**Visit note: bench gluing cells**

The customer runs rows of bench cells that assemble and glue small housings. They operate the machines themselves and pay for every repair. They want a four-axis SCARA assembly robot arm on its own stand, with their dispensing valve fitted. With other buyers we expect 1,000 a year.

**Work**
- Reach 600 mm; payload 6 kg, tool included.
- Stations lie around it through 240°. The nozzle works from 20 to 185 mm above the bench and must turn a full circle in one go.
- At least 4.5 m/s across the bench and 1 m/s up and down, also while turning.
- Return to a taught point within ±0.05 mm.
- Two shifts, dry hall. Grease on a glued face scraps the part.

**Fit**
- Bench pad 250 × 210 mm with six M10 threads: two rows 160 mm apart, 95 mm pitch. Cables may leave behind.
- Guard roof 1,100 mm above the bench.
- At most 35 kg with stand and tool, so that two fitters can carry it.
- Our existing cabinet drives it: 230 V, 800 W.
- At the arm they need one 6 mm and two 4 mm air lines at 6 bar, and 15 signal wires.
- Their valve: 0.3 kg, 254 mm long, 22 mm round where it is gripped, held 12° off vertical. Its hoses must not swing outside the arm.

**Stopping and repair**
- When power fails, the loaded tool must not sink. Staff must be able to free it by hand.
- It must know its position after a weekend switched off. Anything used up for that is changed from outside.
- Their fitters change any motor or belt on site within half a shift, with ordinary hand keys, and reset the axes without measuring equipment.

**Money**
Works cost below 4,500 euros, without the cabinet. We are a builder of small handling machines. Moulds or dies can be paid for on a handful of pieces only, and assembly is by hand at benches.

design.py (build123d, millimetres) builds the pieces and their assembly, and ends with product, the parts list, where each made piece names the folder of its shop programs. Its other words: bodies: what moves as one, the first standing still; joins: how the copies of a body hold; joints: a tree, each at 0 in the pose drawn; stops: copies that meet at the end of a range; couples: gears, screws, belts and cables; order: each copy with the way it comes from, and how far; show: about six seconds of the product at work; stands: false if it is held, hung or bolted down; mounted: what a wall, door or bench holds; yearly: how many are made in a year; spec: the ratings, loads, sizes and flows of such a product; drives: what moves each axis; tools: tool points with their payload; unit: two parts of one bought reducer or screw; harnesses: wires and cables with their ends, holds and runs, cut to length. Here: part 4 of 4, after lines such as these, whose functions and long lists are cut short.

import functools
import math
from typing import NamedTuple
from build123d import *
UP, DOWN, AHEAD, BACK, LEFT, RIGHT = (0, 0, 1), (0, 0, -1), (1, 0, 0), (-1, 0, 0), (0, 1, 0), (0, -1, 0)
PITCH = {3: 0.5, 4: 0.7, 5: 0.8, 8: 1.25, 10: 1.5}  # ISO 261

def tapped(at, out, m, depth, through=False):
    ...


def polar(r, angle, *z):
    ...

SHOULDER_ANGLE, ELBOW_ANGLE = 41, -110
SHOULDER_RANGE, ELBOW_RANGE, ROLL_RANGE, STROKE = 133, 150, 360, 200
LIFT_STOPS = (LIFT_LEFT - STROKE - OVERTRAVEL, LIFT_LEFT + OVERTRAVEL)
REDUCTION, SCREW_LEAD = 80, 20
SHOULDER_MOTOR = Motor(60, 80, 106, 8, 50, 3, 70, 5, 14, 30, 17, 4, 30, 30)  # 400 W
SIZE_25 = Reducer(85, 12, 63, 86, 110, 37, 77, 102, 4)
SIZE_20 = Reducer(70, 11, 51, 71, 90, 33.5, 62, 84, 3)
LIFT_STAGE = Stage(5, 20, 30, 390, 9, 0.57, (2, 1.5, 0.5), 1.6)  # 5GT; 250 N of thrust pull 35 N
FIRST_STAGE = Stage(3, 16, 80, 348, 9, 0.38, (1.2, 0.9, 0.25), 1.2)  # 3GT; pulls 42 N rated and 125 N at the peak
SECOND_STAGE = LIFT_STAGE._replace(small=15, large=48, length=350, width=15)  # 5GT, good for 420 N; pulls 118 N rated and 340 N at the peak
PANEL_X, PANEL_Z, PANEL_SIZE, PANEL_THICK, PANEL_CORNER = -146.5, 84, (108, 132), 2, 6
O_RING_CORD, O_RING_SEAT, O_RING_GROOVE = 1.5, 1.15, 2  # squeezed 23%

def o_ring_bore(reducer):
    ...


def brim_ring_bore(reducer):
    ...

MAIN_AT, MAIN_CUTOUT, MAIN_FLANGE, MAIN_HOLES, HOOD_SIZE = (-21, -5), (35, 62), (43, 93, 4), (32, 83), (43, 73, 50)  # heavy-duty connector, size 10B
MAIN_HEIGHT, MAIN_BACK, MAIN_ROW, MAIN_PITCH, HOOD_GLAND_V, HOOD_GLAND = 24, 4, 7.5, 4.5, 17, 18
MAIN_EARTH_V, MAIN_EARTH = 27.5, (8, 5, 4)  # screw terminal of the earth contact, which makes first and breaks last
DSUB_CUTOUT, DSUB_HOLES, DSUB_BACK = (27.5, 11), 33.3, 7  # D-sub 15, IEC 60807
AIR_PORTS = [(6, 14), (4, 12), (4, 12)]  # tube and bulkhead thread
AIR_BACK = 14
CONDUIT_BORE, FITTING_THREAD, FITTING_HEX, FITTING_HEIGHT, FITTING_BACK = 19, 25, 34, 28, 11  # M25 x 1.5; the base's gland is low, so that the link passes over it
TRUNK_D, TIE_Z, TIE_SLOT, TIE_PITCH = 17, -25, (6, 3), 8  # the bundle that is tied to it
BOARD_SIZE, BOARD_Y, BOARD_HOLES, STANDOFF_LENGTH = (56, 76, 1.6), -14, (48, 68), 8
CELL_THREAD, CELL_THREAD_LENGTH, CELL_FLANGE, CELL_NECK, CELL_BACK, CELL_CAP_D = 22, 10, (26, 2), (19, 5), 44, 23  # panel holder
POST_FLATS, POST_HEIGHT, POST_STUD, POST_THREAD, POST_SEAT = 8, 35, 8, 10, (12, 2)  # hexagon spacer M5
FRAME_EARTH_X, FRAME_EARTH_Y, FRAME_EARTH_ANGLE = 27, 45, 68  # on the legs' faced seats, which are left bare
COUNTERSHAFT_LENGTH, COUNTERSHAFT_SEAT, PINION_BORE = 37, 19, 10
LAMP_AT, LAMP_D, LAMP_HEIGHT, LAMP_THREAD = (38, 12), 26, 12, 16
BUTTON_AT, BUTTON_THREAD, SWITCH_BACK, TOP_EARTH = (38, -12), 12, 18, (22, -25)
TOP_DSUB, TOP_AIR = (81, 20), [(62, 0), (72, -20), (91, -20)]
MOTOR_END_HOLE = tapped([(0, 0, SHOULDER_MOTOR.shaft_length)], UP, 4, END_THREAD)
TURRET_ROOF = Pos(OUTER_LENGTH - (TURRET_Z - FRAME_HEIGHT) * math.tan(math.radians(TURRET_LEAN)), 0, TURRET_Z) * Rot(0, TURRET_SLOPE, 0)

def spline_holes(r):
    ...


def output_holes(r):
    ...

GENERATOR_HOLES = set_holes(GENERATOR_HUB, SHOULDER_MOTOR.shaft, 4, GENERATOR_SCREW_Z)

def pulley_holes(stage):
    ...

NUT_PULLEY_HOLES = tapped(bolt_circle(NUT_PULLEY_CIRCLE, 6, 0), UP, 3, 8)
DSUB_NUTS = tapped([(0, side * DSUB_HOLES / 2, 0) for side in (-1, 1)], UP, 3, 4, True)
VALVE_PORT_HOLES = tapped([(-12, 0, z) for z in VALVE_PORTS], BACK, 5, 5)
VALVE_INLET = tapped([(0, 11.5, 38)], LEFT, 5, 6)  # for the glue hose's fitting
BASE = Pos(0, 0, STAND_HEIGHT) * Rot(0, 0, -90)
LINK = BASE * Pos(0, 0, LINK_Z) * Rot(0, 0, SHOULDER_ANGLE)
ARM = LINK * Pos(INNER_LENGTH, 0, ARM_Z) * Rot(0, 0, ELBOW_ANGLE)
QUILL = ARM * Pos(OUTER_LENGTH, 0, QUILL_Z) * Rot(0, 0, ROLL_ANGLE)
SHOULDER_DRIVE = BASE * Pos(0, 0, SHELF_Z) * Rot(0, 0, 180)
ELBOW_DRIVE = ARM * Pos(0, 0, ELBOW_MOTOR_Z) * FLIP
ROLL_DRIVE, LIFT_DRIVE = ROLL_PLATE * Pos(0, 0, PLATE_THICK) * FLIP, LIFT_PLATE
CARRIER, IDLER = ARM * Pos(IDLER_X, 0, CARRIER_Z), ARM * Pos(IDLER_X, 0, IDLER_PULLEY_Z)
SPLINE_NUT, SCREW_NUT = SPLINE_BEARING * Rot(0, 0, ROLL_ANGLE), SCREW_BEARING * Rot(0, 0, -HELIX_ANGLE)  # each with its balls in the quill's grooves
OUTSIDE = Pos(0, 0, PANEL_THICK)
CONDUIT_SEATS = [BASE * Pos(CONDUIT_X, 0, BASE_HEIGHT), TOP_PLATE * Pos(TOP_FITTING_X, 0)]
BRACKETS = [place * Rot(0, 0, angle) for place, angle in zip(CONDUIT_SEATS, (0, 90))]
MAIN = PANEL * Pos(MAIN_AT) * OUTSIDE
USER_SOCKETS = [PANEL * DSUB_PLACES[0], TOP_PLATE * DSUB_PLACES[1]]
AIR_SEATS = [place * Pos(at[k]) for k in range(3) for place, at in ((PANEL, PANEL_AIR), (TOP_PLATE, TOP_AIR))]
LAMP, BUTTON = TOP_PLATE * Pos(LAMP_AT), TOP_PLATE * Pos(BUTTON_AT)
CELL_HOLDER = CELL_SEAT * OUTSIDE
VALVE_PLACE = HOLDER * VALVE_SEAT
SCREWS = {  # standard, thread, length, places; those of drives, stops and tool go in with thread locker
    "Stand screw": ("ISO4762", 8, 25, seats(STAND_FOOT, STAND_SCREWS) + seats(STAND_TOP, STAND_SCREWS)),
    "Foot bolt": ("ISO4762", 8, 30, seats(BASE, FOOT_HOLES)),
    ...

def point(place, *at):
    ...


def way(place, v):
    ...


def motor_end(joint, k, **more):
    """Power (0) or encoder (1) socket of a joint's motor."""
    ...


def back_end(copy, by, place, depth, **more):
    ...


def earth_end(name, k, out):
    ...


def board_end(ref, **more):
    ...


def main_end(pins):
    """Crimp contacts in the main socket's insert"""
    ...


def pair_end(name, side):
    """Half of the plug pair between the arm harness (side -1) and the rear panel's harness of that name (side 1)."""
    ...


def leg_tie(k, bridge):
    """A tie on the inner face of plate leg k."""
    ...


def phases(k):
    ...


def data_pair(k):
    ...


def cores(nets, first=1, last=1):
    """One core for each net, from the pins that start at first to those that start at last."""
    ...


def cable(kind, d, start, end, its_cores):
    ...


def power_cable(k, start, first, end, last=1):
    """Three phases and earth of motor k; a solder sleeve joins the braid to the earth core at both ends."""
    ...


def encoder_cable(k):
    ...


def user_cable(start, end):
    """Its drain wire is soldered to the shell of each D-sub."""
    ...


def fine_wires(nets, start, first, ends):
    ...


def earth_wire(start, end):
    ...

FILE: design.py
def cabinet_cable(name, kind, d, side, length, its_cores):
    """From a gland of the main plug, which clamps the screen, to the floor; its cores run from the plug's contacts on to the controller"""
    gland = MAIN * Pos(0, side * HOOD_GLAND_V, MAIN_HEIGHT + HOOD_SIZE[2] + HOOD_GLAND)
    x, y, _ = point(gland, 0, 0, 95 + side * HOOD_GLAND_V)
    return {"name": name, "after": "Main plug-1", "runs": [["plug", length, "cabinet"]], "cables": [cable(kind, d, "plug", "cabinet", its_cores)],
            "ends": {"plug": {"on": "Main plug-1", "by": "lead", "at": point(gland), "out": way(gland, UP)}, "cabinet": {"by": "open", "at": [x, y, 10], "out": list(UP)}}}


JOINTS = ("Shoulder", "Elbow", "Lift", "Roll")
LEADS = ("power", "encoder")  # in the arm they keep to opposite sides
LEG_TIE_GAP = (1.2, 2.7, 2)  # from the leg to the middle of what is tied to it
POWER_PINS, BRAKE_PIN, CONTROL_PIN, SIGNAL_PINS = range(1, 25), 17, 21, range(31, 42)  # an empty row lies between power and signals
PAIR_CONTROL_PIN = 17  # in the power pair, four empty ways part the 24 V lines from the motors'
EARTH_CORE, DRAIN = ("PE", "green-yellow", 0), ("SHIELD", "green", 0)
BRAKE_LINES = [(f"{joint}_BRAKE{pole}", colour, 0.25) for joint in ("LIFT", "ROLL") for pole, colour in (("+", "yellow"), ("-", "brown"))]
CONTROL_LINES = [("LAMP+", "orange", 0.02), ("LAMP-", "grey", 0.02), ("+24V", "red", 0.01), ("RELEASE", "white", 0.01)]
DATA_LINES = [*[core for k in range(4) for core in data_pair(k)], DRAIN]
PAIRS = {"Power": ("Micro-Fit 2x10", (-80, 18, 102)), "Base user": ("Micro-Fit 2x8", (-80, -16, 102))}  # in the base, where the arm harness parts from the rear panel
CONDUIT_ENDS = [(place * OUTSIDE * Pos(0, 0, FITTING_HEIGHT / 3)).position for place in CONDUIT_SEATS]
CONDUIT_ARCH = [(0.08, 450, -25), (0.16, 570, -45), (0.18, 700, -25), (0.2, 810, 20),
                (0.35, 865, 45), (0.55, 855, 40), (0.73, 810, 30), (0.9, 745, 15)]  # where the fitter leads it: share of the span, height, offset to the side
CONDUIT_SPAN = CONDUIT_ENDS[1] - CONDUIT_ENDS[0]
CONDUIT = [[*list(CONDUIT_ENDS[0] + CONDUIT_SPAN * share + CONDUIT_SPAN.cross(Vector(UP)).normalized() * lean)[:2], z] for share, z, lean in CONDUIT_ARCH]

# Rails; all but the cell's come from the controller cabinet through the main connector:
#   230 V three-phase from four servo drives: J1 2.6 A (7.8 peak), J2 1.6 A (4.7), J3 and J4 0.9 A (2.7); pins 1 to 16, one screened 4-core cable to each motor.
#   Earth: the connector's own earth contact to the base casting, and from there to the rear panel, and through the conduit to the arm frame and its top plate.
#   24 V, 0.53 A: brake outputs of lift and roll on pins 17 to 20, by way of the board's suppressors; lamp output on 21 and 22; release button's input on 23 and 24.
#   5 V, 0.5 A, and four serial encoder pairs: pins 31 to 40, one screened cable to the battery board, then one to each encoder.
#   Screen: from the cabinet through pin 41 to the board, where it is earthed, and on to each encoder's case.
#   3.6 V, under 1 mA, from the cell through the board's diode: keeps the encoders' turn counts.
# Mains switch and the fuses of all three supplies are in the cabinet; the cell has a diode and a resistor on the board.
# The stop buttons are wired to the cabinet, in two channels; they cut the drives' supply and drop the brakes.
# The release button carries 10 mA. With the servos off, the controller lifts the brakes while it is held after a fresh press, so a stuck contact releases nothing.
# With the cabinet off, the release box's plug takes the main plug's place and feeds the brakes through pins 17 to 20.
# The arm harness is made on the bench with the top plate, its housings going on after conduit and glands. The bundle is 15.6 across in a bore of 19;
# its cables lie loose and greased, so that each twists by itself, and it is sleeved through each gland and tied to a bracket behind it.
HARNESSES = [
    {"name": "Arm", "after": "Earth screw-2",
     "ends": {
         **{name: pair_end(name, -1) for name in PAIRS},
         **{f"{joint} {lead}": motor_end(joint, k, fitted_in_place=True, after="Top plate screw-1") for joint in JOINTS[1:] for k, lead in enumerate(LEADS)},
         **{ref: board_end(ref, fitted_in_place=True, after="Conduit plate screw-1") for ref in ("J3", "J4", "J5", "J8")},
         **{f"{where} air {n + 1}": back_end(f"Small air port-{2 * n + k - 1}" if n else f"Large air port-{k + 1}", "fitting", AIR_SEATS[2 * n + k], AIR_BACK - PANEL_THICK)
            for n in range(3) for k, where in enumerate(("base", "arm"))},
         "lamp": back_end("Lamp-1", "JST XA 2", LAMP, SWITCH_BACK - PANEL_THICK, fitted_in_place=True),
         "button": back_end("Brake button-1", "JST PA 2", BUTTON, SWITCH_BACK - PANEL_THICK, fitted_in_place=True),
         "socket": back_end("User socket-2", "solder", USER_SOCKETS[1], DSUB_BACK, pitch=1.4),
         "base earth": earth_end("Base earth screw", 3, way(BASE, RIGHT)),
         "frame earth": earth_end("Frame earth screw", 1, way(ARM, polar(1, -FRAME_EARTH_ANGLE, 0)))},
     "holds": {
         "base tie": {"tie": "Cable bracket-1", "at": point(BRACKETS[0], 0, 0, TIE_Z), "along": list(UP)},
         "base gland": {"by": "Conduit fitting-1", "at": list(CONDUIT_ENDS[0]), "along": list(UP)},
         "arm gland": {"by": "Arm gland-1", "at": list(CONDUIT_ENDS[1]), "along": list(DOWN)},
         "arm tie": {"tie": "Cable bracket-2", "at": point(BRACKETS[1], 0, 0, TIE_Z), "along": list(DOWN)},
         "earth tie": leg_tie(1, 0), "user tie": leg_tie(1, 1), "encoder tie": leg_tie(1, 2), "power tie": leg_tie(2, 1)},
     "runs": [  # those from the rear panel lie in loops, so that it is held aside for plugging
         ["Power", 60, "base tie"],
         ["Base user", 60, "base tie"],
         *[[ref, length, "base tie"] for ref, length in (("J3", 143), ("J4", 141), ("J5", 145), ("J8", 135))],
         *[[f"base air {n}", length, point(BASE, -90, -30, 60 + 15 * n), "base tie"] for n, length in enumerate((130, 130, 125), 1)],
         ["base earth", 65, point(BASE, -112, 10, 116), "base tie"],
         {"via": ["base tie", 37, "base gland"], "cover": "sleeve"},
         {"via": ["base gland", 874, *CONDUIT, "arm gland"], "cover": f"conduit {CONDUIT_BORE}"},
         {"via": ["arm gland", 37, "arm tie"], "cover": "sleeve"},
         *[["arm tie", length, f"{joint} {lead}"] for joint, length in (("Elbow", 63), ("Roll", 60)) for lead in LEADS],
         ["arm tie", 75, "power tie", 85, "Lift power"],
         ["arm tie", 80, point(ARM, 6, 20, 118), "encoder tie", 75, "Lift encoder"],
         *[["arm tie", length, point(ARM, 30, y / 2, 122), f"arm air {n}"] for n, ((_, y), length) in enumerate(zip(TOP_AIR, (96, 105, 130)), 1)],
         ["arm tie", 75, "user tie", 67, "socket"],
         ["arm tie", 55, "lamp"],
         ["arm tie", 55, "button"],
         ["arm tie", 95, "earth tie", 60, "frame earth"]],
     "wires": [
         earth_wire("base earth", "frame earth"),
         *fine_wires(BRAKE_LINES, "J8", 1, [f"{joint} power.{pin}" for joint in JOINTS[2:] for pin in (5, 6)]),
         *fine_wires(CONTROL_LINES, "Power", PAIR_CONTROL_PIN, ("lamp.1", "lamp.2", "button.1", "button.2"))],
     "cables": [
         *[power_cable(k, "Power", 4 * k - 3, f"{JOINTS[k]} power") for k in (1, 2, 3)],
         *[encoder_cable(k) for k in (1, 2, 3)],
         user_cable("Base user", "socket"),
         *[{"kind": f"PU hose {tube}x{tube - 1.5 if tube < 6 else tube - 2}", "d": tube, "from": f"base air {n}", "to": f"arm air {n}"} for n, (tube, _) in enumerate(AIR_PORTS, 1)]]},
    {"name": "Top plate earth", "after": "Frame earth screw-2",
     "ends": {"plate": earth_end("Earth screw", 2, way(ARM, BACK)), "frame": earth_end("Frame earth screw", 2, way(ARM, polar(1, FRAME_EARTH_ANGLE, 0)))},
     "holds": {"tie": leg_tie(2, 0)},
     "runs": [["plate", 115, "tie", 60, "frame"]],
     "wires": [earth_wire("frame", "plate")]},
    {"name": "Panel earth", "after": "Base earth screw-2",
     "ends": {"base": earth_end("Base earth screw", 2, way(BASE, RIGHT)), "panel": earth_end("Earth screw", 1, list(DOWN))},
     "runs": [["base", 120, point(BASE, -105, 5, 100), "panel"]],
     "wires": [earth_wire("base", "panel")]},
    {"name": "Main earth", "after": "Base earth screw-1",
     "ends": {"base": earth_end("Base earth screw", 1, way(BASE, RIGHT)), "contact": back_end("Main socket-1", "ferrule", MAIN * Pos(0, MAIN_EARTH_V), MAIN_BACK + MAIN_EARTH[2])},
     "runs": [["base", 100, point(BASE, -100, 10, 100), "contact"]],
     "wires": [earth_wire("contact", "base")]},
    {"name": "Power", "after": "Conduit plate screw-1",
     "ends": {"main": main_end(POWER_PINS), "Shoulder power": motor_end("Shoulder", 0), "J7": board_end("J7"), "pair": pair_end("Power", 1)},
     "holds": {"fan": {"at": point(BASE, -114, 24, 84), "along": way(BASE, AHEAD)}},
     "runs": [["main", 30, "fan"],
              ["fan", 150, point(BASE, -65, 34, 58), point(BASE, -38, 32, 80), "pair"],
              ["fan", 150, point(BASE, -75, 36, 56), point(BASE, -38, 20, 34), "Shoulder power"],
              ["fan", 110, "J7"]],
     "wires": [*fine_wires(BRAKE_LINES, "main", BRAKE_PIN, [f"J7.{n}" for n in (1, 2, 3, 4)]),
               *fine_wires(CONTROL_LINES, "main", CONTROL_PIN, [f"pair.{PAIR_CONTROL_PIN + n}" for n in range(4)])],
     "cables": [power_cable(0, "main", 1, "Shoulder power"), *[power_cable(k, "main", 4 * k + 1, "pair", 4 * k - 3) for k in (1, 2, 3)]]},
    {"name": "Encoder feed", "after": "Conduit plate screw-1",
     "ends": {"main": main_end(SIGNAL_PINS), "J1": board_end("J1")},
     "runs": [["main", 138, point(BASE, -84, -8, 66), "J1"]],
     "cables": [cable("11x0.08 screened cable, twisted pairs and drain wire", 4.6, "main", "J1", cores([("+5V", "red", 0.5), ("GND", "black", 0.5), *DATA_LINES], SIGNAL_PINS[0]))]},
    {"name": "Base user", "after": "Conduit plate screw-1",
     "ends": {"socket": back_end("User socket-1", "solder", USER_SOCKETS[0], DSUB_BACK, pitch=1.4), "pair": pair_end("Base user", 1)},
     "runs": [["socket", 150, point(BASE, -65, -16, 60), point(BASE, -44, -16, 84), "pair"]],
     "cables": [user_cable("socket", "pair")]},
    {"name": "Shoulder encoder", "after": "Tray screw-1",
     "ends": {"J2": board_end("J2"), "Shoulder encoder": motor_end("Shoulder", 1)},
     "runs": [["J2", 150, "Shoulder encoder"]],
     "cables": [encoder_cable(0)]},
    {"name": "Cell lead", "after": "Conduit plate screw-1",
     "ends": {"J6": board_end("J6"), "holder": back_end("Cell holder-1", "solder", CELL_HOLDER, CELL_BACK, pitch=6)},
     "runs": [["holder", 90, point(BASE, -75, -42, 48), "J6"]],
     "wires": [["CELL", "holder.1", "J6.1", "AWG26 red", 0.02], ["GND", "holder.2", "J6.2", "AWG26 black", 0.02]]},
    cabinet_cable("Motor cable", "25x0.5 screened cable 600 V", 13, -1, 305,
                  [*cores([*[core for k in range(4) for core in phases(k)], *BRAKE_LINES, *CONTROL_LINES]), ["PE", "PE", "25", *EARTH_CORE[1:]]]),
    cabinet_cable("Signal cable", "9x0.14 + 2x0.5 screened cable, twisted pairs and drain wire", 9, 1, 352,  # the thick pair loses 2.3% of the 5 V over 3 m
                  cores([("+5V", "red 0.5 mm2", 0.5), ("GND", "black 0.5 mm2", 0.5), *DATA_LINES], SIGNAL_PINS[0])),
]


# ================================================================ product
def each(name, first=1, last=None):
    """Names of copies; all of a screw's if no last is given."""
    return [f"{name}-{k}" for k in range(first, (last or len(SCREWS[name][3])) + 1)]


def one(*names):
    return [f"{name}-1" for name in names]


def threads(*groups):
    return [{"male": False, "d": h.d, "pitch": PITCH[h.d], "from": list(p), "to": list(Vector(p) - Vector(h.out) * h.depth)} for h in groups for p in h.at]


def axial_thread(male, d, pitch, length, top=0):
    return [{"male": male, "d": d, "pitch": pitch, "from": [0, 0, top], "to": [0, 0, top - length]}]


def neck_thread(male):
    return axial_thread(male, CELL_NECK[0], 1, CELL_NECK[1], CELL_FLANGE[1] + CELL_NECK[1])


def made(material, finish, *names):
    return {name: {"folder": name.lower().replace(" ", "_"), "material": material, "finish": finish} for name in names}


def bought(what, finish, grams, material="steel", **more):
    return {"bought": what, "finish": finish, "grams": grams, "material": material, **more}


def servo(what):
    return f"AC servo motor 230 V {what}, with 17-bit absolute encoder"


def motor_pieces(joint, name, stator, rotor, encoder, bearing, **shaft):
    return {f"{joint} stator": bought(name, "black paint", stator), f"{joint} rotor": bought(name, "steel", rotor, **shaft),
            f"{joint} encoder": bought(name, "black plastic", encoder, "PBT-GF30"), f"{joint} motor bearing": bought(name, "steel", bearing)}


def reducer_pieces(joint, size, r, generator, spline, flex, inner, rollers, outer):
    name = f"strain wave reducer, hat type, size {size}, {REDUCTION}:1, with cross-roller bearing"
    return {f"{joint} wave generator": bought(name, "steel", generator, threads=threads(*GENERATOR_HOLES)),
            f"{joint} circular spline": bought(name, "blackened steel", spline, threads=threads(spline_holes(r))),
            f"{joint} flexspline": bought(name, "steel", flex), f"{joint} inner race": bought(name, "steel", inner), f"{joint} cross rollers": bought(name, "chrome", rollers),
            f"{joint} outer race": bought(name, "blackened steel", outer, threads=threads(output_holes(r))), f"{joint} lip seal": bought(name, "black rubber", 3, "rubber NBR"),
            **{f"{joint} {where}O-ring": {"bought": f"ORING {inside}x{O_RING_CORD}", "material": "rubber NBR"}
               for where, inside in (("", o_ring_bore(r)), ("motor ", SHOULDER_MOTOR.pilot), ("brim ", brim_ring_bore(r)))}}


def motor_case(joint):
    return one(f"{joint} stator", f"{joint} encoder") + each(f"{joint} motor bearing", 1, 2)


def motor_unit(joint):
    return motor_case(joint) + one(f"{joint} rotor")


def gear_case(joint):
    return one(f"{joint} circular spline", f"{joint} inner race", f"{joint} cross rollers")


def gear_output(joint):
    return one(f"{joint} flexspline", f"{joint} outer race", f"{joint} lip seal")


def put(copies, come=UP, travel=40):
    return {"put": [copies] if isinstance(copies, str) else copies, "from": list(come), "travel": travel}


def group(name, first, *steps):
    return {"group": name, "steps": [{"put": [first] if isinstance(first, str) else first}, *steps]}


def tighten(name, first, last, travel=20):
    """Screws that each go in along their own axis."""
    return [put(f"{name}-{k}", way(SCREWS[name][3][k - 1], UP), travel) for k in range(first, last + 1)]


def port_steps(k, out, back):
    """D-sub, air ports and earth screw of the rear panel (1) or the top plate (2)."""
    return [put(f"Clinch nut-{4 + k}", back), put(f"User socket-{k}", back), put(each("Jack post", 2 * k - 1, 2 * k), out),
            *[step for port, n in (("Large", k), ("Small", k), ("Small", k + 2)) for step in (put(f"{port} air port-{n}", out), put(f"{port} port nut-{n}", back))],
            put(f"Earth washer-{k}", back), put(f"Earth screw-{k}", back)]


def gland_steps(k, gland):
    """The nut slides into the cable bracket from the side, and the gland is screwed down into it."""
    return [put(f"Cable bracket-{k}", DOWN), put(f"Fitting nut-{k}", way(BRACKETS[k - 1], AHEAD)), put(gland)]


def hinge(name, on, moves, place, span=None, pose=0):
    return {"name": name, "type": "hinge", "on": on, "moves": moves, "at": point(place), "axis": list(UP), **({"range": [-span - pose, span - pose]} if span else {})}


SILVER = "#c5c8ce paint"
BALL_SCREW = "ball screw spline 20 x 20 lead, hollow, with rotary screw nut"
BALL_SPLINE = "rotary ball spline nut 20 with ball retainer and flanged bearing"  # sold with the quill and its screw nut as one matched set
# The quill sinks if either nut turns, so both motors have a brake: quill, tool and 6 kg ask 0.15 N m of the lift's and 0.015 N m of the roll's.
BRAKED_SERVO = servo("100 W 0.32 N m, flange 40, built-in spring-applied brake 0.38 N m (24 V, 0.25 A)")
DOUBLE_ROW = "double-row angular contact ball bearing 3201 2RS C3, 12 x 32 x 15.9"
PANEL_HOLDER = "panel-mount battery holder for one AA cell, with screw cap and solder tags"
REAR, FORWARD, CAP_UP = way(BASE, BACK), way(BASE, AHEAD), way(ARM * TURRET_ROOF, UP)

product = {
    "name": "Four-axis SCARA robot, 600 mm reach",
    "yearly": 1000,
    "pieces": {
        **made("aluminium A356", SILVER, "Base", "Inner link", "Arm frame"),
        **made("ABS V0", "#eeeef2 plastic", "Cover"),
        **made("ABS V0", "#1750a8 plastic", "Turret cap"),
        **made("aluminium 6061-T6", "aluminium", "Shoulder flange", "Elbow flange", "Nut housing", "Idler pulley", "Roll pulley", "Lift pulley", "Idler carrier",
               "Tool flange", "Tool hanger", "Tool plate", "Valve holder", "Stand top", "Stand foot", "Stand side", "Stand web"),
        **made("aluminium 5052-H32", SILVER, "Shoulder cap", "Elbow cap"),
        **made("mild steel S235", "zinc steel", "Motor plate", "Bearing retainer"),
        **made("steel DC01", "zinc steel", "Plate leg", "Top plate", "Connector panel", "Conduit plate", "Cable bracket", "Board tray"),
        **made("steel C45", "blackened steel", "Countershaft"),
        **made("stainless steel 303", "stainless steel", "Stop collar", "Setting ring"),
        **made("TPU", "black rubber", "Stop ring"),
        **made("rubber NBR", "light grey rubber", "Quill bumper"),
        **made("FR4", "green plastic", "Battery board"),
        **motor_pieces("Shoulder", servo("400 W 1.27 N m, flange 60, shaft seal"), 950, 300, 90, 30, threads=threads(MOTOR_END_HOLE)),
        **motor_pieces("Elbow", servo("200 W 0.64 N m, flange 60, shaft seal"), 650, 200, 90, 30, threads=threads(MOTOR_END_HOLE)),
        **motor_pieces("Roll", BRAKED_SERVO, 380, 105, 45, 8),
        **motor_pieces("Lift", BRAKED_SERVO, 380, 105, 45, 8),
        **reducer_pieces("Shoulder", 25, SIZE_25, 210, 220, 140, 360, 55, 480),
        **reducer_pieces("Elbow", 20, SIZE_20, 130, 140, 85, 210, 45, 290),
        "Quill": bought(BALL_SCREW, "chrome", 480, "hardened shaft steel"),
        "Screw nut": bought(BALL_SCREW, "steel", 330, threads=threads(NUT_PULLEY_HOLES)),
        "Screw nut bearing": bought(BALL_SCREW, "steel", 210),
        "Spline nut": bought(BALL_SPLINE, "steel", 360, threads=threads(NUT_PULLEY_HOLES)),
        "Spline nut bearing": bought(BALL_SPLINE, "steel", 210),
        "Brake": bought(BRAKED_SERVO, "zinc steel", 90),
        "Brake disc": bought(BRAKED_SERVO, "dark grey plastic", 10),
        **{name: bought(f"flanged timing pulley {s.pitch}GT, {s.small} teeth, for a {s.width} belt, bore 8", "aluminium", grams, "aluminium 6061-T6", threads=threads(*pulley_holes(s)))
           for name, s, grams in (("Roll motor pulley", FIRST_STAGE, 7), ("Lift motor pulley", LIFT_STAGE, 24))},
        "Countershaft pulley": bought(f"flanged timing pulley {SECOND_STAGE.pitch}GT, {SECOND_STAGE.small} teeth, for a {SECOND_STAGE.width} belt, steel, bore {PINION_BORE} H7 with keyway", "blackened steel", 41, "steel C45"),
        **{name: bought(f"toothed belt {s.length}-{s.pitch}GT-{s.width}", "black rubber", grams, "rubber CR")
           for name, s, grams in (("First roll belt", FIRST_STAGE, 8), ("Second roll belt", SECOND_STAGE, 21), ("Lift belt", LIFT_STAGE, 14))},
        "Idler bearing inner": bought(DOUBLE_ROW, "steel", 15),
        "Idler bearing outer": bought(DOUBLE_ROW, "steel", 43),
        "Countershaft key": bought("parallel key DIN 6885 A 3 x 3 x 14", "steel", 1),
        "End washer": bought("shaft end washer 4.3 x 20 x 2", "blackened steel", 4.7),
        "Circlip": bought("circlip DIN 471 20 x 1.2", "blackened steel", 1.3, "spring steel", flexible=True),
        "Motor post": bought(f"hexagon spacer M5 x {POST_HEIGHT}, male and female, steel", "zinc steel", 17,
                             threads=axial_thread(True, 5, PITCH[5], POST_STUD) + threads(tapped([(0, 0, POST_HEIGHT)], UP, 5, POST_THREAD))),
        "Shim": bought("shim washer DIN 988 10 x 16 x 1", "steel", 1),
        "Earth washer": bought("serrated lock washer DIN 6798 A 4.3", "zinc steel", 0.15, "spring steel"),
        "Conduit fitting": bought("conduit gland M25 x 1.5, swivelling", "black plastic", 25, "PA6", threads=axial_thread(True, FITTING_THREAD, 1.5, FITTING_BACK)),
        "Arm gland": bought("conduit gland M25 x 1.5, swivelling, with domed cap nut", "black plastic", 32, "PA6", threads=axial_thread(True, FITTING_THREAD, 1.5, FITTING_BACK)),
        "Fitting nut": bought("lock nut M25 x 1.5", "black plastic", 3, "PA6", threads=axial_thread(False, FITTING_THREAD, 1.5, 4)),
        **{f"{size} air port": bought(f"push-in bulkhead union for {tube} tube", "nickel", 18, "brass C360", threads=axial_thread(True, d, 1, 10)) for size, (tube, d) in zip(("Large", "Small"), AIR_PORTS)},
        **{name: bought(f"panel nut M{d} x 1", "nickel", 3, "brass C360", threads=axial_thread(False, d, 1, 4))
           for name, d in (("Large port nut", AIR_PORTS[0][1]), ("Small port nut", AIR_PORTS[1][1]), ("Lamp nut", LAMP_THREAD), ("Button nut", BUTTON_THREAD), ("Holder nut", CELL_THREAD))},
        "User socket": bought("D-sub 15 socket with clinch nuts", "nickel", 10, threads=threads(DSUB_NUTS)),
        "Jack post": bought("D-sub jack post M3", "nickel", 1, "brass C360", threads=axial_thread(True, 3, PITCH[3], 6)),
        "Lamp": bought("LED panel lamp 24 V 0.5 W, amber, with JST XA header", "#ff7a1a plastic", 12, "PC", threads=axial_thread(True, LAMP_THREAD, 1, SWITCH_BACK)),
        "Brake button": bought("panel push button 12 mm, 24 V 2 A, normally open, with JST PA header", "stainless steel", 10, threads=axial_thread(True, BUTTON_THREAD, 1, SWITCH_BACK)),
        "Main socket": bought("heavy-duty connector 10B, bulkhead housing with 42 contacts 250 V 10 A and earth", "grey paint", 170, "aluminium A380"),
        "Main plug": bought("heavy-duty connector 10B, latched hood with 42 contacts 250 V 10 A, earth and two EMC glands", "grey paint", 230, "aluminium A380"),
        "Cell": bought("lithium cell ER14505 3.6 V, size AA", "purple plastic", 19),
        "Cell holder": bought(PANEL_HOLDER, "black plastic", 9, "PA6-GF30 V0", threads=axial_thread(True, CELL_THREAD, 1, CELL_THREAD_LENGTH) + neck_thread(True)),
        "Holder cap": bought(PANEL_HOLDER, "black plastic", 3, "PA6-GF30 V0", threads=neck_thread(False)),
        "Dispensing valve": bought("pneumatic needle dispensing valve with tapered nozzle, 6 bar", "stainless steel", 290, "aluminium 6061-T6", threads=threads(VALVE_PORT_HOLES, VALVE_INLET)),  # dry: the user leads its air and glue hoses down the quill
        "Speed controller": bought("elbow speed controller M5 for 4 tube", "dark grey plastic", 7, "PBT-GF30", threads=axial_thread(True, 5, PITCH[5], 4)),
        "Clinch nut": {"bought": "CLINCH M4"},
        "Standoff": {"bought": f"STANDOFF M3x{STANDOFF_LENGTH}"},
        "Dowel": {"bought": "ISO2338 6x16"},
        "Tool dowel": {"bought": "ISO2338 4x12"},
        "Setting dowel": {"bought": "ISO2338 4x12"},
        "Turret screw": {"bought": "TAPPING 2.9x9.5"},
        "Tension nut": {"bought": "ISO4032 M4"},
        "Plate washer": {"bought": "ISO7089 M5"},
        "Carrier washer": {"bought": "ISO7089 M5"},
        **{name: {"bought": f"{standard} M{m}x{length}"} for name, (standard, m, length, _) in SCREWS.items()},
    },
    "bodies": {
        "base": ["Base-1"],
        "shoulder rotor": one("Shoulder rotor", "Shoulder wave generator", "End washer", "Shaft end screw") + each("Generator set screw", 1, 2),
        "inner link": one("Inner link", "Shoulder cap", "Elbow cap", "Shoulder brim O-ring", "Elbow brim O-ring") + gear_output("Shoulder") + gear_output("Elbow") + ["Stop ring-3"] + each("Stop screw", 3, 4)
        + each("Shoulder output screw") + each("Shoulder cap screw") + each("Elbow output screw") + each("Elbow cap screw"),
        "outer arm": one("Arm frame", "Elbow flange", "Elbow O-ring", "Elbow motor O-ring", "First roll belt", "Second roll belt", "Lift belt", "Idler carrier", "Idler bearing outer", "Bearing retainer", "Spline nut bearing",
                         "Screw nut bearing", "Nut housing", "Top plate", "Cover", "Turret cap", "Arm gland", "Lamp", "Lamp nut", "Brake button", "Button nut")
        + motor_case("Elbow") + gear_case("Elbow") + motor_case("Roll") + motor_case("Lift")
        + [c for name, count in (("Motor plate", 2), ("Motor post", 4), ("Tension nut", 5), ("Brake", 2), ("Plate leg", 2), ("Turret screw", 3), ("Plate washer", 8), ("Carrier washer", 2)) for c in each(name, 1, count)]
        + [f"{name}-2" for name in ("Cable bracket", "Fitting nut", "User socket", "Large air port", "Large port nut", "Small air port", "Small port nut", "Earth screw")]
        + ["Small air port-4", "Small port nut-4", "Jack post-3", "Jack post-4", "Clinch nut-6", "Earth washer-2", "Earth washer-6", "Earth washer-7"]
        + [c for name in ("Elbow motor screw", "Elbow spline screw", "Elbow flange screw", "Nut flange screw", "Housing screw", "Carrier screw", "Small motor screw", "Roll plate screw", "Post screw",
                          "Tension screw", "Carrier tension screw", "Retainer screw", "Frame earth screw", "Leg screw", "Top plate screw", "Cover screw") for c in each(name)],
        "elbow rotor": one("Elbow rotor", "Elbow wave generator") + each("Generator set screw", 3, 4) + ["End washer-2", "Shaft end screw-2"],
        "spline nut": one("Spline nut", "Roll pulley") + each("Roll pulley screw"),
        "countershaft": one("Countershaft", "Idler pulley", "Countershaft pulley", "Countershaft key", "Shim", "Idler bearing inner") + each("Idler pulley screw") + ["End washer-3", "Shaft end screw-3"],
        "roll rotor": one("Roll rotor", "Roll motor pulley") + each("Pulley set screw", 1, 2) + ["Brake disc-2"],
        "screw nut": one("Screw nut", "Lift pulley") + each("Lift pulley screw"),
        "lift rotor": one("Lift rotor", "Lift motor pulley", "Brake disc") + each("Pulley set screw", 3, 4),
        "quill": one("Quill", "Circlip", "Tool flange", "Tool hanger", "Tool dowel", "Tool plate", "Valve holder", "Dispensing valve") + each("Stop collar", 1, 2) + each("Quill bumper", 1, 2) + each("Speed controller", 1, 2)
        + [c for name in ("Collar screw", "Sleeve set screw", "Sleeve clamp screw", "Tool flange screw", "Tool plate screw", "Holder screw", "Valve set screw") for c in each(name)],
    },
    "joins": [
        *[[f"Dowel-{k}", "Stand top-1", "press"] for k in (1, 2)],
        ["Tool dowel-1", "Tool hanger-1", "press"],
        ["Setting ring-1", "Stand top-1", "press"],
        ["Setting dowel-1", "Stand top-1", "press"],
        *[[f"Stop ring-{k}", f"Stop screw-{n}", "press"] for k, n in enumerate((1, 2, 4), 1)],
        *[[f"Clinch nut-{k}", "Connector panel-1" if k < 6 else "Top plate-1", "press"] for k in range(1, 7)],  # self-clinching, as are the standoffs
        *[[f"Standoff-{k}", "Board tray-1", "press"] for k in (1, 2, 3, 4)],
        ["Idler bearing outer-1", "Idler carrier-1", "press"],
        ["Idler bearing inner-1", "Countershaft-1", "press"],
        ["Tool flange-1", "Quill-1", "clamp"],
        *[[f"Stop collar-{k}", "Quill-1", "clamp"] for k in (1, 2)],
        *[[f"Quill bumper-{k}", "Quill-1", "press"] for k in (1, 2)],
        ["Main plug-1", "Main socket-1", "snap"],  # held by two levers that swing over pegs
    ],
    "joints": [
        hinge("shoulder", "base", "inner link", LINK, SHOULDER_RANGE, SHOULDER_ANGLE),
        hinge("elbow", "inner link", "outer arm", ARM, ELBOW_RANGE, ELBOW_ANGLE),
        hinge("roll", "outer arm", "spline nut", SPLINE_NUT, ROLL_RANGE),
        {"name": "lift", "type": "slide", "on": "spline nut", "moves": "quill", "at": point(SPLINE_NUT), "axis": list(UP), "range": list(LIFT_STOPS)},  # on the nut's four ball rows
        hinge("shoulder rotor", "base", "shoulder rotor", SHOULDER_DRIVE),
        hinge("elbow rotor", "outer arm", "elbow rotor", ELBOW_DRIVE),
        hinge("countershaft", "outer arm", "countershaft", CARRIER),
        hinge("roll rotor", "outer arm", "roll rotor", ROLL_DRIVE),
        hinge("screw nut", "outer arm", "screw nut", SCREW_NUT),
        hinge("lift rotor", "outer arm", "lift rotor", LIFT_DRIVE),
    ],
    "stops": [{"joint": "lift", "at": LIFT_STOPS[1], "between": ["Quill bumper-1", "Spline nut-1"]},
              {"joint": "lift", "at": LIFT_STOPS[0], "between": ["Quill bumper-2", "Screw nut-1"]}],
    "couples": [
        {"follows": "shoulder rotor", "drive": "shoulder", "ratio": -REDUCTION, "between": one("Shoulder wave generator", "Shoulder flexspline"), "unit": True},
        {"follows": "elbow rotor", "drive": "elbow", "ratio": REDUCTION, "between": one("Elbow wave generator", "Elbow circular spline"), "unit": True},
        {"follows": "countershaft", "drive": "roll", "between": one("Countershaft pulley", "Roll pulley"), "belt": "Second roll belt-1"},
        {"follows": "roll rotor", "drive": "countershaft", "between": one("Roll motor pulley", "Idler pulley"), "belt": "First roll belt-1"},
        {"follows": "screw nut", "drive": "lift", "ratio": -360 / SCREW_LEAD, "between": one("Screw nut", "Quill"), "unit": True},  # counted from the quill: in a roll, the lift motor turns the nut along 1:1
        {"follows": "lift rotor", "drive": "screw nut", "between": one("Lift motor pulley", "Lift pulley"), "belt": "Lift belt-1"},
    ],

    "drives": [  # motor torque x ratio x efficiency; the controller holds the peaks to the reducers' limits, and the lift's to 250 N
        {"joint": "shoulder", "by": one("Shoulder stator", "Shoulder rotor"), "rated": 70, "peak": 178, "speed": 330, "brake": False},
        {"joint": "elbow", "by": one("Elbow stator", "Elbow rotor"), "rated": 35, "peak": 96, "speed": 330, "brake": False},
        {"joint": "lift", "by": one("Lift stator", "Lift rotor"), "rated": 125, "peak": 250, "speed": 1100, "brake": True, "with": "roll"},
        {"joint": "roll", "by": one("Roll stator", "Roll rotor"), "rated": 4.5, "peak": 13, "speed": 1875, "brake": True},
    ],
    "tools": [{"on": "Quill-1", "at": point(QUILL), "payload_kg": 6}],  # this tool sweeps a radius of 80: keep-out zones in the controller hold it off the inner link and the pedestal
    "harnesses": HARNESSES,
    "order": [
        {"put": ["Base-1"]},
        group("shoulder drive", "Shoulder flange-1", put("Shoulder motor O-ring-1", DOWN), put(motor_unit("Shoulder"), DOWN), put(each("Shoulder motor screw"), DOWN, 120), put("Shoulder wave generator-1"),
              put("End washer-1"), put("Shaft end screw-1"), *tighten("Generator set screw", 1, 2, 50), put("Shoulder O-ring-1"), put(gear_case("Shoulder") + gear_output("Shoulder")), put(each("Shoulder spline screw"), DOWN, 130)),
        put("@shoulder drive", UP, 130), put(each("Shoulder flange screw"), DOWN, 200),
        group("board tray", "Board tray-1", put(each("Standoff", 1, 4), DOWN), put("Battery board-1"), put(each("Board screw"))),
        put("@board tray", DOWN), put(each("Tray screw"), DOWN),
        group("pedestal", "Stand web-1", put(each("Stand side", 1, 2), UP, 170), put("Stand foot-1", DOWN), put(each("Stand screw", 1, 6), DOWN),
              put("Stand top-1"), put(each("Stand screw", 7, 12)), put(each("Dowel", 1, 2)), put(one("Setting ring", "Setting dowel"))),
        put("@pedestal", DOWN), put(each("Foot bolt")),
        put(each("Stop screw", 1, 2)), put(each("Stop ring", 1, 2)),
        put("Shoulder brim O-ring-1"), put("Inner link-1", UP, 50), put(each("Shoulder output screw")), put("Shoulder cap-1"), put(each("Shoulder cap screw")),
        put("Stop screw-3", DOWN), put("Stop screw-4"), put("Stop ring-3"),
        group("elbow gear", gear_case("Elbow") + gear_output("Elbow"), put("Elbow brim O-ring-1", DOWN), put("Elbow O-ring-1"), put("Elbow flange-1"), put(each("Elbow spline screw"))),
        put("@elbow gear"), put(each("Elbow output screw"), DOWN), put("Elbow cap-1", DOWN), put(each("Elbow cap screw"), DOWN),
        put("Arm frame-1"), put(each("Elbow flange screw"), UP, 60),
        group("elbow motor", motor_unit("Elbow"), put("Elbow wave generator-1", DOWN), put("End washer-2", DOWN), put("Shaft end screw-2", DOWN), *tighten("Generator set screw", 3, 4, 40)),
        put("Elbow motor O-ring-1"), put("@elbow motor", UP, 80), put(each("Elbow motor screw"), UP, 100),
        put(one("Spline nut bearing", "Spline nut"), UP, 70), put(each("Nut flange screw", 1, 6)), put("Roll pulley-1"), put(each("Roll pulley screw")),
        # the bearing is pressed onto the shaft by its inner ring, then into the carrier by its outer ring
        group("idler spindle", "Countershaft-1", put(one("Idler bearing outer", "Idler bearing inner")), put("Shim-1"), put("Countershaft key-1", way(ARM, AHEAD))),
        group("countershaft", "Idler carrier-1", put("@idler spindle"), put("Bearing retainer-1"), put(each("Retainer screw")), put("Idler pulley-1", DOWN), put(each("Idler pulley screw"), DOWN),
              put("Countershaft pulley-1"), put("End washer-3"), put("Shaft end screw-3"),
              group("carrier jack", "Carrier tension screw-1", put("Tension nut-5", way(ARM, BACK))), put("@carrier jack", way(ARM, AHEAD))),
        # each belt goes on slack, over the small pulley's rim first, and is tensioned in the slots afterwards
        put("First roll belt-1"), put("@countershaft", UP, 50), put("Second roll belt-1"), put(each("Carrier washer", 1, 2)), put(each("Carrier screw")),
        group("roll motor", "Motor plate-1", *tighten("Tension screw", 1, 2), put(each("Tension nut", 1, 2), way(ARM, AHEAD)), put(motor_unit("Roll") + ["Brake-2", "Brake disc-2"]), put(each("Small motor screw", 1, 4), UP, 110),
              put("Roll motor pulley-1", DOWN), *tighten("Pulley set screw", 1, 2)),
        put("@roll motor", UP, 50), put(each("Plate washer", 1, 4)), put(each("Roll plate screw")),
        put(each("Motor post", 1, 4)),
        # the lift belt is laid round its pulley on the bench, through the housing's open underside, and hangs out of the window
        group("quill", "Nut housing-1", put(one("Quill", "Screw nut", "Screw nut bearing"), UP, 250), put(each("Nut flange screw", 7, 12)), put("Lift pulley-1", DOWN, 230),
              put(each("Lift pulley screw"), DOWN), put("Lift belt-1", DOWN, 230)),
        put("@quill", UP, 250), put(each("Housing screw"), UP, 70),
        group("lift motor", "Motor plate-2", *tighten("Tension screw", 3, 4), put(each("Tension nut", 3, 4), way(ARM, AHEAD)), put(motor_unit("Lift") + one("Brake", "Brake disc")),
              put(each("Small motor screw", 5, 8), UP, 110), put("Lift motor pulley-1", DOWN), *tighten("Pulley set screw", 3, 4)),
        put("@lift motor", UP, 100), put(each("Plate washer", 5, 8)), put(each("Post screw")),
        put(each("Plate leg", 1, 2)), put(each("Leg screw")),
        group("top plate", "Top plate-1", *gland_steps(2, "Arm gland-1"), put("Lamp-1"), put("Lamp nut-1", DOWN), put("Brake button-1"), put("Button nut-1", DOWN), *port_steps(2, UP, DOWN)),
        group("conduit plate", "Conduit plate-1", *gland_steps(1, "Conduit fitting-1")),
        # the motors are plugged, the leads tied and the earths screwed down while the arm is open all round
        put("@top plate"), put(each("Top plate screw")), put(each("Earth washer", 6, 7)), put(each("Frame earth screw")),
        # the cover's opening passes over the conduit's free end with its plate, and then over the top plate; for service the cover slides up the conduit
        group("cover", "Cover-1", put("Turret cap-1", CAP_UP), put(each("Turret screw", 1, 3), [-v for v in CAP_UP], 30)),
        put("@cover", UP, 210), put(each("Cover screw")),
        put("@conduit plate"), put(each("Conduit plate screw")), put(each("Earth washer", 3, 5), REAR), put(each("Base earth screw"), REAR),
        group("rear panel", "Connector panel-1", put(each("Clinch nut", 1, 4), FORWARD), put("Cell holder-1", REAR, 60), put("Holder nut-1", FORWARD, 60),
              *port_steps(1, REAR, FORWARD), put("Main socket-1", REAR), put(each("Socket screw"), REAR)),
        put("@rear panel", REAR), put(each("Panel screw"), REAR), put("Main plug-1", REAR), put("Cell-1", REAR, 60), put("Holder cap-1", REAR),
        put("Quill bumper-2"), put("Stop collar-2"), put("Circlip-1"), put("Quill bumper-1", DOWN, 60), put("Stop collar-1", DOWN, 60), *tighten("Collar screw", 1, 2),
        group("tool", "Tool hanger-1", put("Tool dowel-1"), put("Tool flange-1"), put(each("Tool flange screw"), UP, 60), put("Tool plate-1", RIGHT), put(each("Tool plate screw"), RIGHT),
              put("Valve holder-1", RIGHT), put(each("Holder screw"), RIGHT), put("Dispensing valve-1", way(VALVE_PLACE, UP), 170), *tighten("Valve set screw", 1, 1, 40),
              put(each("Speed controller", 1, 2), way(VALVE_PLACE, BACK), 8)),
        put("@tool", DOWN, 50), *tighten("Sleeve clamp screw", 1, 2), *tighten("Sleeve set screw", 1, 2, 10),
    ],
    "show": [
        {"move": {"lift": -30}, "seconds": 0.4},
        {"move": {"lift": 75}, "seconds": 0.5},
        {"move": {"shoulder": -50, "elbow": 35, "roll": 100}, "seconds": 0.9},
        {"move": {"lift": -40}, "seconds": 0.5},
        {"move": {"shoulder": -75, "elbow": 55, "roll": 200}, "seconds": 0.8, "steady": True},
        {"move": {"lift": 75}, "seconds": 0.4},
        {"move": {"shoulder": -5, "elbow": 170, "roll": -170}, "seconds": 1.1},
        {"move": {"lift": -40}, "seconds": 0.4},
        {"move": {"lift": 75}, "seconds": 0.4},
        {"move": {"shoulder": 0, "elbow": 0, "roll": 0}, "seconds": 1},
        {"move": {"lift": 0}, "seconds": 0.4},
    ],
    "stands": False,
    "mounted": ["Stand foot-1"],
    "spec": {"grams": 20000 + 8400 + 700, "volts": 230, "watts": 800,  # robot; pedestal and tool are estimates
             "flows": [{"of": "air", "bar": 6, "in": point(AIR_SEATS[2 * n], 0, 0, 6), "out": point(AIR_SEATS[2 * n + 1], 0, 0, 6), "bore": tube - 2} for n, (tube, _) in enumerate(AIR_PORTS)]},
}
